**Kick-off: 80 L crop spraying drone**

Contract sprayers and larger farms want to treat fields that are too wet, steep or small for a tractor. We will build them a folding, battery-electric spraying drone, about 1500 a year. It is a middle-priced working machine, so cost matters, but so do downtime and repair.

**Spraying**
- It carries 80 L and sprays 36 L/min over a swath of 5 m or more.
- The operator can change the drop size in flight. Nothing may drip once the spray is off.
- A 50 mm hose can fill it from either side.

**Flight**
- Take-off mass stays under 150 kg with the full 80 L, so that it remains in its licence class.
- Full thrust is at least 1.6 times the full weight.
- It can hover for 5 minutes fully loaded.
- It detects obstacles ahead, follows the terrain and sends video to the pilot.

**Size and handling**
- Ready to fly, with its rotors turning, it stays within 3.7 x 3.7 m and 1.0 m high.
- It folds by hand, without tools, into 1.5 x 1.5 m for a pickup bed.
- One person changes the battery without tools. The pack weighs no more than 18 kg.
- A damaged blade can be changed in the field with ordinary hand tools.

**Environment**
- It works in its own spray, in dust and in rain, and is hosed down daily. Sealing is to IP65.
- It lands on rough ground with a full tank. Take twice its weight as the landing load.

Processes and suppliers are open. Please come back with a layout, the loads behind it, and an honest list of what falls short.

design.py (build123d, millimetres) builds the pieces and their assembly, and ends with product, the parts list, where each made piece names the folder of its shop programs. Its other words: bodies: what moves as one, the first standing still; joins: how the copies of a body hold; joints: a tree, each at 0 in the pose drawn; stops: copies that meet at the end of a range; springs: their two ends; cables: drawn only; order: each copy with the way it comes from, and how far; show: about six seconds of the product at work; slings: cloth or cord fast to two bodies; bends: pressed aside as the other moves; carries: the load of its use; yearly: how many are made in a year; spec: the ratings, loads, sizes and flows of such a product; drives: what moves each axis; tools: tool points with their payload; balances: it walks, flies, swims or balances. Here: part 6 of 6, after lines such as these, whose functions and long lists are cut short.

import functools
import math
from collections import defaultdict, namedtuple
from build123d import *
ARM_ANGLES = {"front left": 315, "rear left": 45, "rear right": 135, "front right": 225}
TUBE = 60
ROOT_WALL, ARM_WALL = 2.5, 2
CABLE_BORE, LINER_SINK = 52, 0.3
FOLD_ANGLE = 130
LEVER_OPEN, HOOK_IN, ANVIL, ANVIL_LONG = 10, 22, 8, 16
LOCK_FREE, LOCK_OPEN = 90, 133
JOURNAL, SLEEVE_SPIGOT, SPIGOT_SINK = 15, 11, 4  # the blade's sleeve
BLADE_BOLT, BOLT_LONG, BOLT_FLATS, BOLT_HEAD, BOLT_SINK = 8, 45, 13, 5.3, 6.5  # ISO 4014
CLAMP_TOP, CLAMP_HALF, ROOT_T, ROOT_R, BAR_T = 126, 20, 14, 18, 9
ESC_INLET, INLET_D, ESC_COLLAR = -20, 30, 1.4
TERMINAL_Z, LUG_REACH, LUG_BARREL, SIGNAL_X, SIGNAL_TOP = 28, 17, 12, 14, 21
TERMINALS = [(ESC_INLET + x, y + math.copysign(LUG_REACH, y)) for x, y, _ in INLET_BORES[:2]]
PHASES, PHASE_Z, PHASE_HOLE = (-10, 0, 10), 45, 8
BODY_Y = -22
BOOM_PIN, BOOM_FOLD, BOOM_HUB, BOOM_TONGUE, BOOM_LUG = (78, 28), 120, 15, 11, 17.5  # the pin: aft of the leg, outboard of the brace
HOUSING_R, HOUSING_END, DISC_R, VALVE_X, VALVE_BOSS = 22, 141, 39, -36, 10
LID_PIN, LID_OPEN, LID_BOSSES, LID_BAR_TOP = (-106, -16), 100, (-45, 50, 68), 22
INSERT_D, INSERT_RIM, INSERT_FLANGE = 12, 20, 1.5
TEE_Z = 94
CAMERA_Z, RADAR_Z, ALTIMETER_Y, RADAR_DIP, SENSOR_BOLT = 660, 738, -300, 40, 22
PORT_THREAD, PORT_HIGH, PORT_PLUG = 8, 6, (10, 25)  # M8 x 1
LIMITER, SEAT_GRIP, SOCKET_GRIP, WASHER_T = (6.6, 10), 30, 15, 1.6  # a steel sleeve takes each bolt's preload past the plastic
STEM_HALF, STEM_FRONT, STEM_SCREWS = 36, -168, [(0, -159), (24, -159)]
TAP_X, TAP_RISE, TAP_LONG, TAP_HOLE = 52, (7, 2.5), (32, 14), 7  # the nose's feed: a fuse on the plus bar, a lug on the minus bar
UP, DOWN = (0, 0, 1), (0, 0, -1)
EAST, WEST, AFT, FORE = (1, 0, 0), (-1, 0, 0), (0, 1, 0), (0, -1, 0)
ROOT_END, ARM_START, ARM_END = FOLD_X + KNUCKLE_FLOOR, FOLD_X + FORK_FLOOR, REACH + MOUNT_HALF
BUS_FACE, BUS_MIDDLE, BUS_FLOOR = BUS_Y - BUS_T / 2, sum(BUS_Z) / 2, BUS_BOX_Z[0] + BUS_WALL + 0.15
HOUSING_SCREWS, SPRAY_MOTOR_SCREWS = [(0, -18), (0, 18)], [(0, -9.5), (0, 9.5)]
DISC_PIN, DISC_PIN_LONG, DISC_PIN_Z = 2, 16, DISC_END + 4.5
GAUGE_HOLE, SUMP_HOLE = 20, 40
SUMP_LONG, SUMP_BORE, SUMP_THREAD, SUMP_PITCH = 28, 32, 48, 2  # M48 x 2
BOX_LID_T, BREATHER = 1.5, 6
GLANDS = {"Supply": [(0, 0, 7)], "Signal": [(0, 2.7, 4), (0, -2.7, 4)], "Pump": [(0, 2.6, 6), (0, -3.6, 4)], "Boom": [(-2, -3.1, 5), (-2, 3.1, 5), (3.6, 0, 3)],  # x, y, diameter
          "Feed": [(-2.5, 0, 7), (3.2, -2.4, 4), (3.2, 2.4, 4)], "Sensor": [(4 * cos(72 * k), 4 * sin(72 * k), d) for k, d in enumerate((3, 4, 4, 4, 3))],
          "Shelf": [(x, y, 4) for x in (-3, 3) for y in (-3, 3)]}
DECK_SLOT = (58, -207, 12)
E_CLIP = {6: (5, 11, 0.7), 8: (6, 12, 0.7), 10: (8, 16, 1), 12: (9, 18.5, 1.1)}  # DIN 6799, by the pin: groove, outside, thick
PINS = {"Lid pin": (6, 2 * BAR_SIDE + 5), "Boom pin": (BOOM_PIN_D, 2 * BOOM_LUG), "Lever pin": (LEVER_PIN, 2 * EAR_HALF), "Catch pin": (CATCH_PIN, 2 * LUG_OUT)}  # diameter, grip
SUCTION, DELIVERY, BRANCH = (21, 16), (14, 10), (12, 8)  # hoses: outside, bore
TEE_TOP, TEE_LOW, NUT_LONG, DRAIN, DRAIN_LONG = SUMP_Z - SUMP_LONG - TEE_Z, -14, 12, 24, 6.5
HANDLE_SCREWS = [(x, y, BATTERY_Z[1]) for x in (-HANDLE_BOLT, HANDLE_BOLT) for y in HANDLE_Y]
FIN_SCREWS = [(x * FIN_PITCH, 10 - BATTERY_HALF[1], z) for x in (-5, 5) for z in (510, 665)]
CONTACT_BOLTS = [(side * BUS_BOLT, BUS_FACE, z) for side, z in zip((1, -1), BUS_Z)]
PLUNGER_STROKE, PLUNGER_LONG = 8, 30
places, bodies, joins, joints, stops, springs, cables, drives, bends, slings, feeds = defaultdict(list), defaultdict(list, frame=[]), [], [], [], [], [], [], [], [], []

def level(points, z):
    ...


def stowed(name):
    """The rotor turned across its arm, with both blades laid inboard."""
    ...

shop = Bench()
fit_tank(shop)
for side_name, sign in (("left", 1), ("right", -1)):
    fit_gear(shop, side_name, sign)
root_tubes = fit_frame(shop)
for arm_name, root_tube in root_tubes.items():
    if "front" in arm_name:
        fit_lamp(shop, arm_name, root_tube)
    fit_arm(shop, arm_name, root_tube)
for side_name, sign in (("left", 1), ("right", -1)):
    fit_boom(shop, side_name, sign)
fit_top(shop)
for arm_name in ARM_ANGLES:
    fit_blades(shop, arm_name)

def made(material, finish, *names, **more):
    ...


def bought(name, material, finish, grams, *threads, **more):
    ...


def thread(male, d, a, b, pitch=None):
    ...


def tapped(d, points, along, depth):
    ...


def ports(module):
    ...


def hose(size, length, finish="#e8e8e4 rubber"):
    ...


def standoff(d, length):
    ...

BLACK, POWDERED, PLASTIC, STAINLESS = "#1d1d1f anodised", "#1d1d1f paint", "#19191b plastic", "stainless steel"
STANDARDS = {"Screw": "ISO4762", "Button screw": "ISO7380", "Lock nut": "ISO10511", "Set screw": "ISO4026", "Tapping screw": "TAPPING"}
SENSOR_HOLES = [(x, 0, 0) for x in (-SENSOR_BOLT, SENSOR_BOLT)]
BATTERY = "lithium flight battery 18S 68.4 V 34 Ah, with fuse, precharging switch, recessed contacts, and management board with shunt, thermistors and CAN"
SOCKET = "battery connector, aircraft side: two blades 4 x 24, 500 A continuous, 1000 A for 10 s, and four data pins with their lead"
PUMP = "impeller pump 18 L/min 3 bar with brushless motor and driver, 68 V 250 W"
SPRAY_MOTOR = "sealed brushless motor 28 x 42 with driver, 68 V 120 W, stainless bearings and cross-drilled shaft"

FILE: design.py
MOTOR = "frameless outer-rotor motor 142 x 28, 36 slots and 42 poles, 68 V, 30 N m continuous (5 kW at 1600 rpm), 60 N m peak"
PLUNGER = "index plunger M12, pin 8 x 8, with spring and rest position"
OUTLET = "tank outlet tee with union nut M48 x 2, push-on strainer of 50 mesh, sealed drain cap and two 16 mm barbs"
COUPLING = "Y hose connector 10, 8, 8 with shut-off quick coupling"
BOOM_PLUG = "keyed in-line plug and socket, 8 poles, IP67, 100 V 4 A"
pieces = {
    **made("aluminium 6061-T6", BLACK, "Root tube", "Side beam", "Cross beam", "Rail spacer", "Side brace", "Cross brace", "Boom", "Atomizer housing", "Atomizer cap", "Lamp housing"),
    **made("aluminium A380", POWDERED, "Knuckle", "Fork", "Latch handle", "Motor mount", "Motor base", "Motor cover", "Controller case", "Corner node",
           "Rear left socket", "Rear right socket", "Front left socket", "Front right socket", "Hinge block", "Boom root"),
    **made("aluminium 6061-T6", "#3a3a3c anodised", "Lower rail"),
    **made("aluminium 6061-T6", "aluminium", "Canopy post", "Beam sleeve"),
    **made("aluminium 6061-T6", BLACK, "Leg frame"),  # bent soft, then aged
    **made("aluminium 7075-T6", BLACK, "Latch lever", "Blade clamp", "Blade bar"),
    **made("aluminium 5052-H32", BLACK, "Mount cap", "Controller saddle", "Lid bracket", "Nose deck", "Chin plate", "Avionics shelf", "Lamp mask", "Lamp saddle"),
    **made("PA6-GF30", "#c8201c plastic", "Lid bar"),
    **made("stainless steel 420", STAINLESS, "Fold pin"),
    **made("stainless steel 303", STAINLESS, "Bearing spacer", "Shaft retainer", "Motor shaft", "Blade sleeve"),
    **made("mild steel S235", "#3a3a3c paint", "Rotor ring"),
    **made("stainless steel 304", POWDERED, "Controller strap", "Lamp strap"),
    **made("stainless spring steel 302", STAINLESS, "Latch spring"),
    **made("stainless spring steel 301", POWDERED, "Lid catch", flexible=True),
    **made("copper", "tin", "Bus bar"),
    **made("PA6-GF30", PLASTIC, "Controller lid", "Leg tee A", "Leg tee B", "Boom bracket A", "Boom bracket B", "Cross tee", "Foot", "Elbow A", "Elbow B", "Spray box"),
    **made("acetal (POM)", PLASTIC, "Battery seat", "Spray disc"),
    **made("ASA", "#8d9096 plastic", "Canopy", "Nose tray"),
    **made("PC", "#8d9096 plastic", "Radar pane"),
    **made("PC", "clear", "Lamp pane", "Bus guard"),
    **made("HDPE", "#f2f2f2 plastic", "Tank"),
    **made("HDPE", PLASTIC, "Belly guard", "Sump boss"),
    **made("PP-GF30", PLASTIC, "Lid"),
    **made("rubber EPDM", "black rubber", "Latch buffer", "Lamp liner", "Sump seal", "Radar bezel"),
    **made("foam", "black foam", "Damper pad", "Box gasket", "Controller gasket", "Lid gasket"),  # closed-cell EPDM
    **made("FR4", "green", "Power board", "Spray board", "Lamp board"),
    **made("aluminium 5052-H32", BLACK, "Box lid", "Cable clamp", "Root collar"),
    **made("aluminium 6061-T6", BLACK, "Tank saddle"),
    **made("PA6-GF30 V0", PLASTIC, "Bus box"),
    **made("PA6-GF30", PLASTIC, "Avionics box"),
    **made("foam", "black foam", "Bus gasket", "Avionics gasket", "Plug seal"),
    **{name: {"bought": f"{STANDARDS[name.rpartition(' ')[0]]} {name.split()[-1]}", "material": "stainless steel A2", "finish": STAINLESS} for name in places if name.rpartition(" ")[0] in STANDARDS},
    **{name: bought(f"grooved clevis pin {d}, grip {grip}", "stainless steel 303", STAINLESS, round(d * d * (grip + 7) / 160)) for name, (d, grip) in PINS.items()},
    **{f"E-clip {groove}": {"bought": f"DIN6799 {groove}", "finish": STAINLESS} for groove, _, _ in E_CLIP.values()},
    **{f"Washer M{d}": {"bought": f"ISO7089 M{d}", "finish": STAINLESS} for d in (6, 8)},
    "Arm tube": bought(f"roll-wrapped carbon tube {TUBE} x {TUBE - 2 * ARM_WALL}, cut to {ARM_END - ARM_START:g} and drilled", "carbon fibre laminate", "#1b1b1d plastic", 360),
    "Bearing outer ring": {"bought": "BEARING 6005"},
    "Bearing inner ring": {"bought": "BEARING 6005"},
    "Standoff M3x8": standoff(3, 8),
    "Standoff M3x50": standoff(3, 50),
    "Standoff M4x45": standoff(4, 45),
    "Fold bush": bought("flanged composite bush 12 x 14 x 12, flange 20", "mild steel strip with sintered bronze and PTFE lining", "tin-plated steel", 4.9),
    "Fold liner": bought(f"edge guard ring for a bore of {CABLE_BORE}", "PA6", PLASTIC, 5),
    "Disc pin": bought(f"spring pin {DISC_PIN} x {DISC_PIN_LONG}, ISO 8752", "stainless spring steel 301", STAINLESS, 0.3),
    "Blade bolt": bought(f"hexagon bolt M{BLADE_BOLT} x {BOLT_LONG}, ISO 4014, A4-80", "stainless steel A4", STAINLESS, 22.5, thread(True, BLADE_BOLT, (0, 0, 22 - BOLT_LONG), (0, 0, -BOLT_LONG))),
    "Blade washer": bought(f"acetal thrust washer {JOURNAL + 0.2} x {2 * ROOT_R} x 1", "acetal (POM)", PLASTIC, 1.2),  # the flap moment presses its rim with 14 MPa in hover
    "Blade CCW": bought("folding propeller blade 63 x 24 inch, anticlockwise", "carbon fibre laminate", "#1b1b1d plastic", 380),
    "Blade CW": bought("folding propeller blade 63 x 24 inch, clockwise", "carbon fibre laminate", "#1b1b1d plastic", 380),
    "Stator": bought(MOTOR, "electrical steel and copper", "copper", 1900),
    "Magnets": bought(MOTOR, "neodymium", "nickel", 330),
    "Power stage": bought("sensorless motor driver board 18S, 100 A, 200 A peak, CAN, with M6 supply posts, latching signal socket and phase terminals", "FR4", "green", 220, *tapped(6, level(TERMINALS, TERMINAL_Z), DOWN, 13)),
    "Controller plug": bought("keyed signal plug with latch, 4 poles, pitch 3", "PA6", PLASTIC, 1.2),
    "Angled lug": bought("tubular cable lug 16 mm2, M6, angled 90 degrees", "copper", "tin", 8),
    "Battery case": bought(BATTERY, "PC", "#e6e6e8 plastic", 14300, *tapped(6, HANDLE_SCREWS, DOWN, 14), *tapped(4, FIN_SCREWS, AFT, 11)),
    "Battery pole": bought(BATTERY, "copper", "silver", 48),
    "Data contact": bought(BATTERY, "brass", "gold", 2),
    "Battery fins": bought(BATTERY, "aluminium", POWDERED, 900),
    "Battery handle": bought("bridge handle, holes 156 apart for M6", "PA6", PLASTIC, 42),
    "Battery socket": bought(SOCKET, "PA6-GF30 V0", PLASTIC, 260, *tapped(6, [(-x, y, z) for x, y, z in CONTACT_BOLTS], FORE, 15), *tapped(4, level(STEM_SCREWS, BUS_FLOOR), UP, 10)),
    "Plus contact": bought(SOCKET, "copper", "silver", 134, *tapped(6, CONTACT_BOLTS[:1], FORE, 15)),
    "Minus contact": bought(SOCKET, "copper", "silver", 154, *tapped(6, CONTACT_BOLTS[1:], FORE, 15)),
    "Data pin": bought(SOCKET, "brass", "gold", 1.9),
    **{f"{name} limiter": bought(f"compression limiter for M6, {LIMITER[1]} x {long}", "stainless steel 303", STAINLESS, round(long * 0.35, 1)) for name, long in (("Seat", SEAT_GRIP), ("Socket", SOCKET_GRIP))},
    "Cable lug": bought("tubular cable lug 16 mm2, M6", "copper", "tin", 8),
    "Feed fuse": bought("insulated bolt-on fuse 30 A, 125 V DC, 10 kA, with M4 ring tag and crimp barrel for 4 mm2", "copper", PLASTIC, 9),
    "Feed lug": bought("cable lug 4 mm2, M4", "copper", "tin", 1.5),
    "Bus gland": bought("slit rubber cable entry 26 x 36 with four sealing bores of 9", "rubber EPDM", "black rubber", 4),
    "Plunger body": bought(PLUNGER, "stainless steel 303", STAINLESS, 32, thread(True, 12, (0, 0, 0), (0, 0, -PLUNGER_LONG))),
    "Plunger pin": bought(PLUNGER, "stainless steel 303", PLASTIC, 16),
    "Flight controller": bought("flight controller with inertial unit and RTK receiver, IP67 with its plugs, 24 to 100 V 20 W", "aluminium", "#2b2b2e paint", 160, *ports("Flight controller")),
    "Radio": bought("control and video radio 2.4 GHz with Ethernet video input and two antenna ports, IP67 with its plugs, 12 V 5 W", "aluminium", "#2b2b2e paint", 60, *ports("Radio")),
    "Module plug": bought("keyed screw-locking plug 10 x 25, 4 poles, IP67, 100 V 3 A", "PA6", PLASTIC, 3, thread(False, PORT_THREAD, (0, 0, 0), (0, 0, PORT_HIGH + 1), 1)),
    "Link antenna": bought("dipole antenna 2.4 GHz, 12 x 100, M4 insert, with coaxial lead", "ASA", PLASTIC, 12, thread(False, 4, (0, 0, 0), (0, 0, 8))),
    "Antenna": bought("RTK helix antenna 34 x 67, M6 stud", "ASA", "#e6e6e8 plastic", 45, thread(True, 6, (0, 0, 0), (0, 0, -8))),
    "Front radar": bought("obstacle radar 77 GHz, IP67, 12 V 3 W", "PBT", PLASTIC, 95, *tapped(4, SENSOR_HOLES, UP, 9)),
    "Camera": bought("flight camera with Ethernet video output, IP67, 12 V 2 W", "aluminium", "#2b2b2e paint", 90, *tapped(4, SENSOR_HOLES, UP, 9)),
    "Altimeter": bought(f"terrain radar 24 GHz, beam {RADAR_DIP} degrees under the horizon and 30 wide, IP67, 12 V 2 W", "PBT", PLASTIC, 120, *tapped(4, SENSOR_HOLES, DOWN, 9)),
    "Pump case": bought(PUMP, "PP-GF30", PLASTIC, 430),
    "Pump rotor": bought(PUMP, "PP-GF30", "#b8b8ba plastic", 110),
    "Spray motor": bought(SPRAY_MOTOR, "aluminium", "aluminium", 85, *tapped(3, level(SPRAY_MOTOR_SCREWS, 0), UP, 7)),
    "Spray rotor": bought(SPRAY_MOTOR, "stainless steel 316", STAINLESS, 30),
    "Valve": bought("in-line solenoid valve, normally shut, 72 V 5 W, bore 6, M10 with seal and 8 mm barb", "PP", "#55555a plastic", 70, thread(True, 10, (0, 0, VALVE_BOSS), (0, 0, 0))),
    "Flowmeter": bought("ultrasonic flowmeter 1 to 20 L/min, 12 V", "PP-GF30", PLASTIC, 85),
    "Level gauge": bought("liquid level sensor, 16 mm stem, 12 V", "PP", PLASTIC, 25),
    "Sump tee": bought(OUTLET, "PP", PLASTIC, 38, thread(False, DRAIN, (0, 0, TEE_LOW), (0, 0, TEE_LOW + DRAIN_LONG), 1.5)),
    "Sump nut": bought(OUTLET, "PP", PLASTIC, 15, thread(False, SUMP_THREAD, (0, 0, TEE_TOP + NUT_LONG), (0, 0, TEE_TOP), SUMP_PITCH)),
    "Sump strainer": bought(OUTLET, "PP", "#55555a plastic", 14),
    "Drain cap": bought(OUTLET, "PP", PLASTIC, 6, thread(True, DRAIN, (0, 0, TEE_LOW), (0, 0, TEE_LOW + DRAIN_LONG), 1.5)),
    "Suction hose": hose(SUCTION, 190),
    **{f"{side} {name} hose": hose(DELIVERY, *more) for side in ("Left", "Right") for name, *more in (("pump", 350, "black rubber"), ("meter", 360, "black rubber"), ("boom", 640))},
    "Hose joiner": bought("straight hose connector, two 10 mm barbs", "PP", PLASTIC, 2),
    "Inner hose": hose(BRANCH, 110),
    "Outer hose": hose(BRANCH, 480),
    "Hose tee": bought(COUPLING, "PP", PLASTIC, 11),
    "Hose plug": bought(COUPLING, "PP", PLASTIC, 4),
    "Boom plug": bought(BOOM_PLUG, "PVC", PLASTIC, 8),
    "Boom socket": bought(BOOM_PLUG, "PVC", PLASTIC, 8),
    **{f"Ear clamp {d}": bought(f"ear hose clamp {d}", "stainless steel 304", STAINLESS, 2) for d, _ in (SUCTION, DELIVERY, BRANCH)},
    **{f"{name} grommet": bought(f"rubber grommet for a hole of {d}", "rubber EPDM", "black rubber", 1) for name, d in (("Gauge", GAUGE_HOLE), ("Deck", DECK_SLOT[2]), ("Phase", PHASE_HOLE), ("Lamp", 5), ("Arm", CABLE_BORE), ("Feed", TAP_HOLE))},
    **{f"{name} gland": bought(f"slit rubber cable grommet with sealing bores of {', '.join(str(d) for _, _, d in bores)}", "rubber EPDM", "black rubber", 2) for name, bores in GLANDS.items()},
    "Inlet gland": bought("conical gland insert with sealing bores of 9, 9, 4", "rubber EPDM", "black rubber", 8),
    "Lead sleeve": bought("rubber cable grommet sleeve 5 x 7", "rubber EPDM", "black rubber", 0.4),
    "Inlet bush": bought(f"cable bush with gland cone for a hole of {INLET_D}", "PA6", PLASTIC, 4),
    "Filler screen": bought("filler basket strainer 100 x 210, with 30 mesh over its slots", "PP", "#55555a plastic", 60),
    "Tank insert": bought("spin-weld tank boss, closed end, with stainless M6 thread insert", "HDPE", "#f2f2f2 plastic", 6, thread(False, 6, (0, 0, INSERT_FLANGE), (0, 0, -16))),
    "Vent": bought("duckbill breather valve for a hole of 16, lets in 20 L/min", "silicone", "black rubber", 3),
    "Breather": bought(f"push-in membrane vent for a hole of {BREATHER}, IP67", "rubber EPDM", "black rubber", 0.4),
    "Cable tie": bought("cable tie 4.8 x 200", "PA6", PLASTIC, 1.2),
    "Tube tie": bought("cable tie 4.8 x 160", "PA6", PLASTIC, 1),
    "Lamp lens": bought("LED collimator lens 10, 40 degrees", "PC", "clear", 0.3),
    "Hose clip": bought("hose and cable clip for 25 mm tube", "PA6", PLASTIC, 6),
    "Screw clip": bought("hose and cable clip for 25 mm tube, with ears for an M4 screw", "PA6", PLASTIC, 7),
    "Tube plug": bought("rubber tube plug 25", "rubber EPDM", "black rubber", 6),
}

at_work = {drive["joint"]: 1440 if "rotor" in drive["joint"] else 2880 for drive in drives}
folded = {joint: value + at_work.get(joint, 0) for name in ARM_ANGLES for joint, value in stowed(name).items()}
show = [
    {"move": {"left lid": LID_OPEN, "right lid": LID_OPEN}, "seconds": 0.7},
    {"move": {"left lid": 0, "right lid": 0}, "seconds": 0.6},
    {"light": True, "move": at_work, "seconds": 2.7, "steady": True},
    {"move": {**folded, **{f"{name} lock": LOCK_FREE for name in ARM_ANGLES}}, "seconds": 1},
    {"move": {**{f"{name} latch": LEVER_OPEN for name in ARM_ANGLES}, **{f"{name} boom lock": PLUNGER_STROKE for name in ("left", "right")}}, "seconds": 0.3},
    {"move": {**{f"{name} fold": FOLD_ANGLE for name in ARM_ANGLES}, **{f"{name} boom fold": BOOM_FOLD for name in ("left", "right")}}, "seconds": 1.5},
]

product = {
    "name": "80 L folding crop spraying drone",
    "yearly": 1500,
    "pieces": pieces,
    "bodies": dict(bodies),
    "joins": joins,  # without the locking compound on every screw that has no lock nut
    "joints": joints,
    "stops": stops,
    "springs": springs,
    "bends": bends,
    "slings": slings,  # each boom's hose is fast to frame and boom, and folds under the hinge
    "drives": drives,
    "balances": True,  # it flies
    "carries": [{"on": ["Tank-1"], "newtons": 800}],
    "tools": [{"on": "Tank-1", "at": [0, BODY_Y, 400], "payload_kg": 80}],
    # 68.4 V main rail, 320 A in loaded hover: the battery's fuse and recessed contacts, the socket's blades, the bus bars in their sealed box, then two 16 mm2 cores through each arm,
    # past a gland and a clamp to lugs that are bolted on its power stage, and three phase leads to the stator.
    # The battery reports charge, current, cell voltages and temperatures over the socket's data pins and a CAN lead to the flight controller, which warns and lands before the pack is empty.
    # Its switch precharges the stages and closes only while the enable pin is home.
    # Full thrust is 700 N a rotor: 46 N m at 2140 rpm, 175 A a stage and 720 A in all, for seconds. The stages' limit of 200 A each makes 820 A with the spray on, of the socket's 1000.
    # A stage gives its peak of 60 N m up to 1900 rpm, and keeps to that limit above. The arms have no branch fuses, since one that blows drops a quadcopter.
    # Each power stage takes its command over a CAN lead with a latched plug from the flight controller; commutation is sensorless and braking electric, so there is no encoder or brake lead.
    # The nose is fed by two 4 mm2 leads, through a 30 A fuse that is bolted on the plus bar.
    # 68.4 V spray rail, 15 A: a 20 A fuse on the power board, the cable down the front left leg, then on the spray board a fuse and a lead for each pump and atomizer, with a plug on each boom.
    # The flight controller takes 68.4 V, 0.3 A, through a fuse and a surge filter of its own.
    # On the power board the radio has a fuse, a filter and a 12 V converter to itself, 0.42 of 1 A. A second 12 V rail, 0.58 of 1 A, feeds radars and camera through a 0.5 A fuse each, and a 15 V rail of 1 A the lamps.
    # The camera's video goes over an Ethernet lead straight to the radio, which has a coaxial lead to each of two dipoles: one under the canopy sees ahead, and one under the rear rail astern.
    # The coaxial leads of the RTK antennas go to the flight controller.
    # The spray board makes its own 12 V for flowmeters and level gauge, sets each drive's speed by pulse width, and stops them all when its CAN commands cease.
    # A transistor for each boom opens its two valves, 0.13 A; they open before the pumps start, so that the tank's head drives the air out through the pumps' top outlets, and shut when the pumps stop.
    # The battery's switch cuts every rail. A cable of several cores is drawn as one
    "cables": cables,
    "order": shop.steps,
    "show": show,
    "spec": {
        "grams": 70000,
        "volts": 68.4,
        "ip": 65,
        "loads": [{"on": f"Blade clamp-{k + 1}", "newtons": 700, "way": UP} for k in range(len(ARM_ANGLES))],  # full thrust
        "flows": [{"of": "water", "bar": 3, "bore": 5, "in": [0, BODY_Y, TEE_Z], "out": outlet} for outlet in feeds],
    },
}
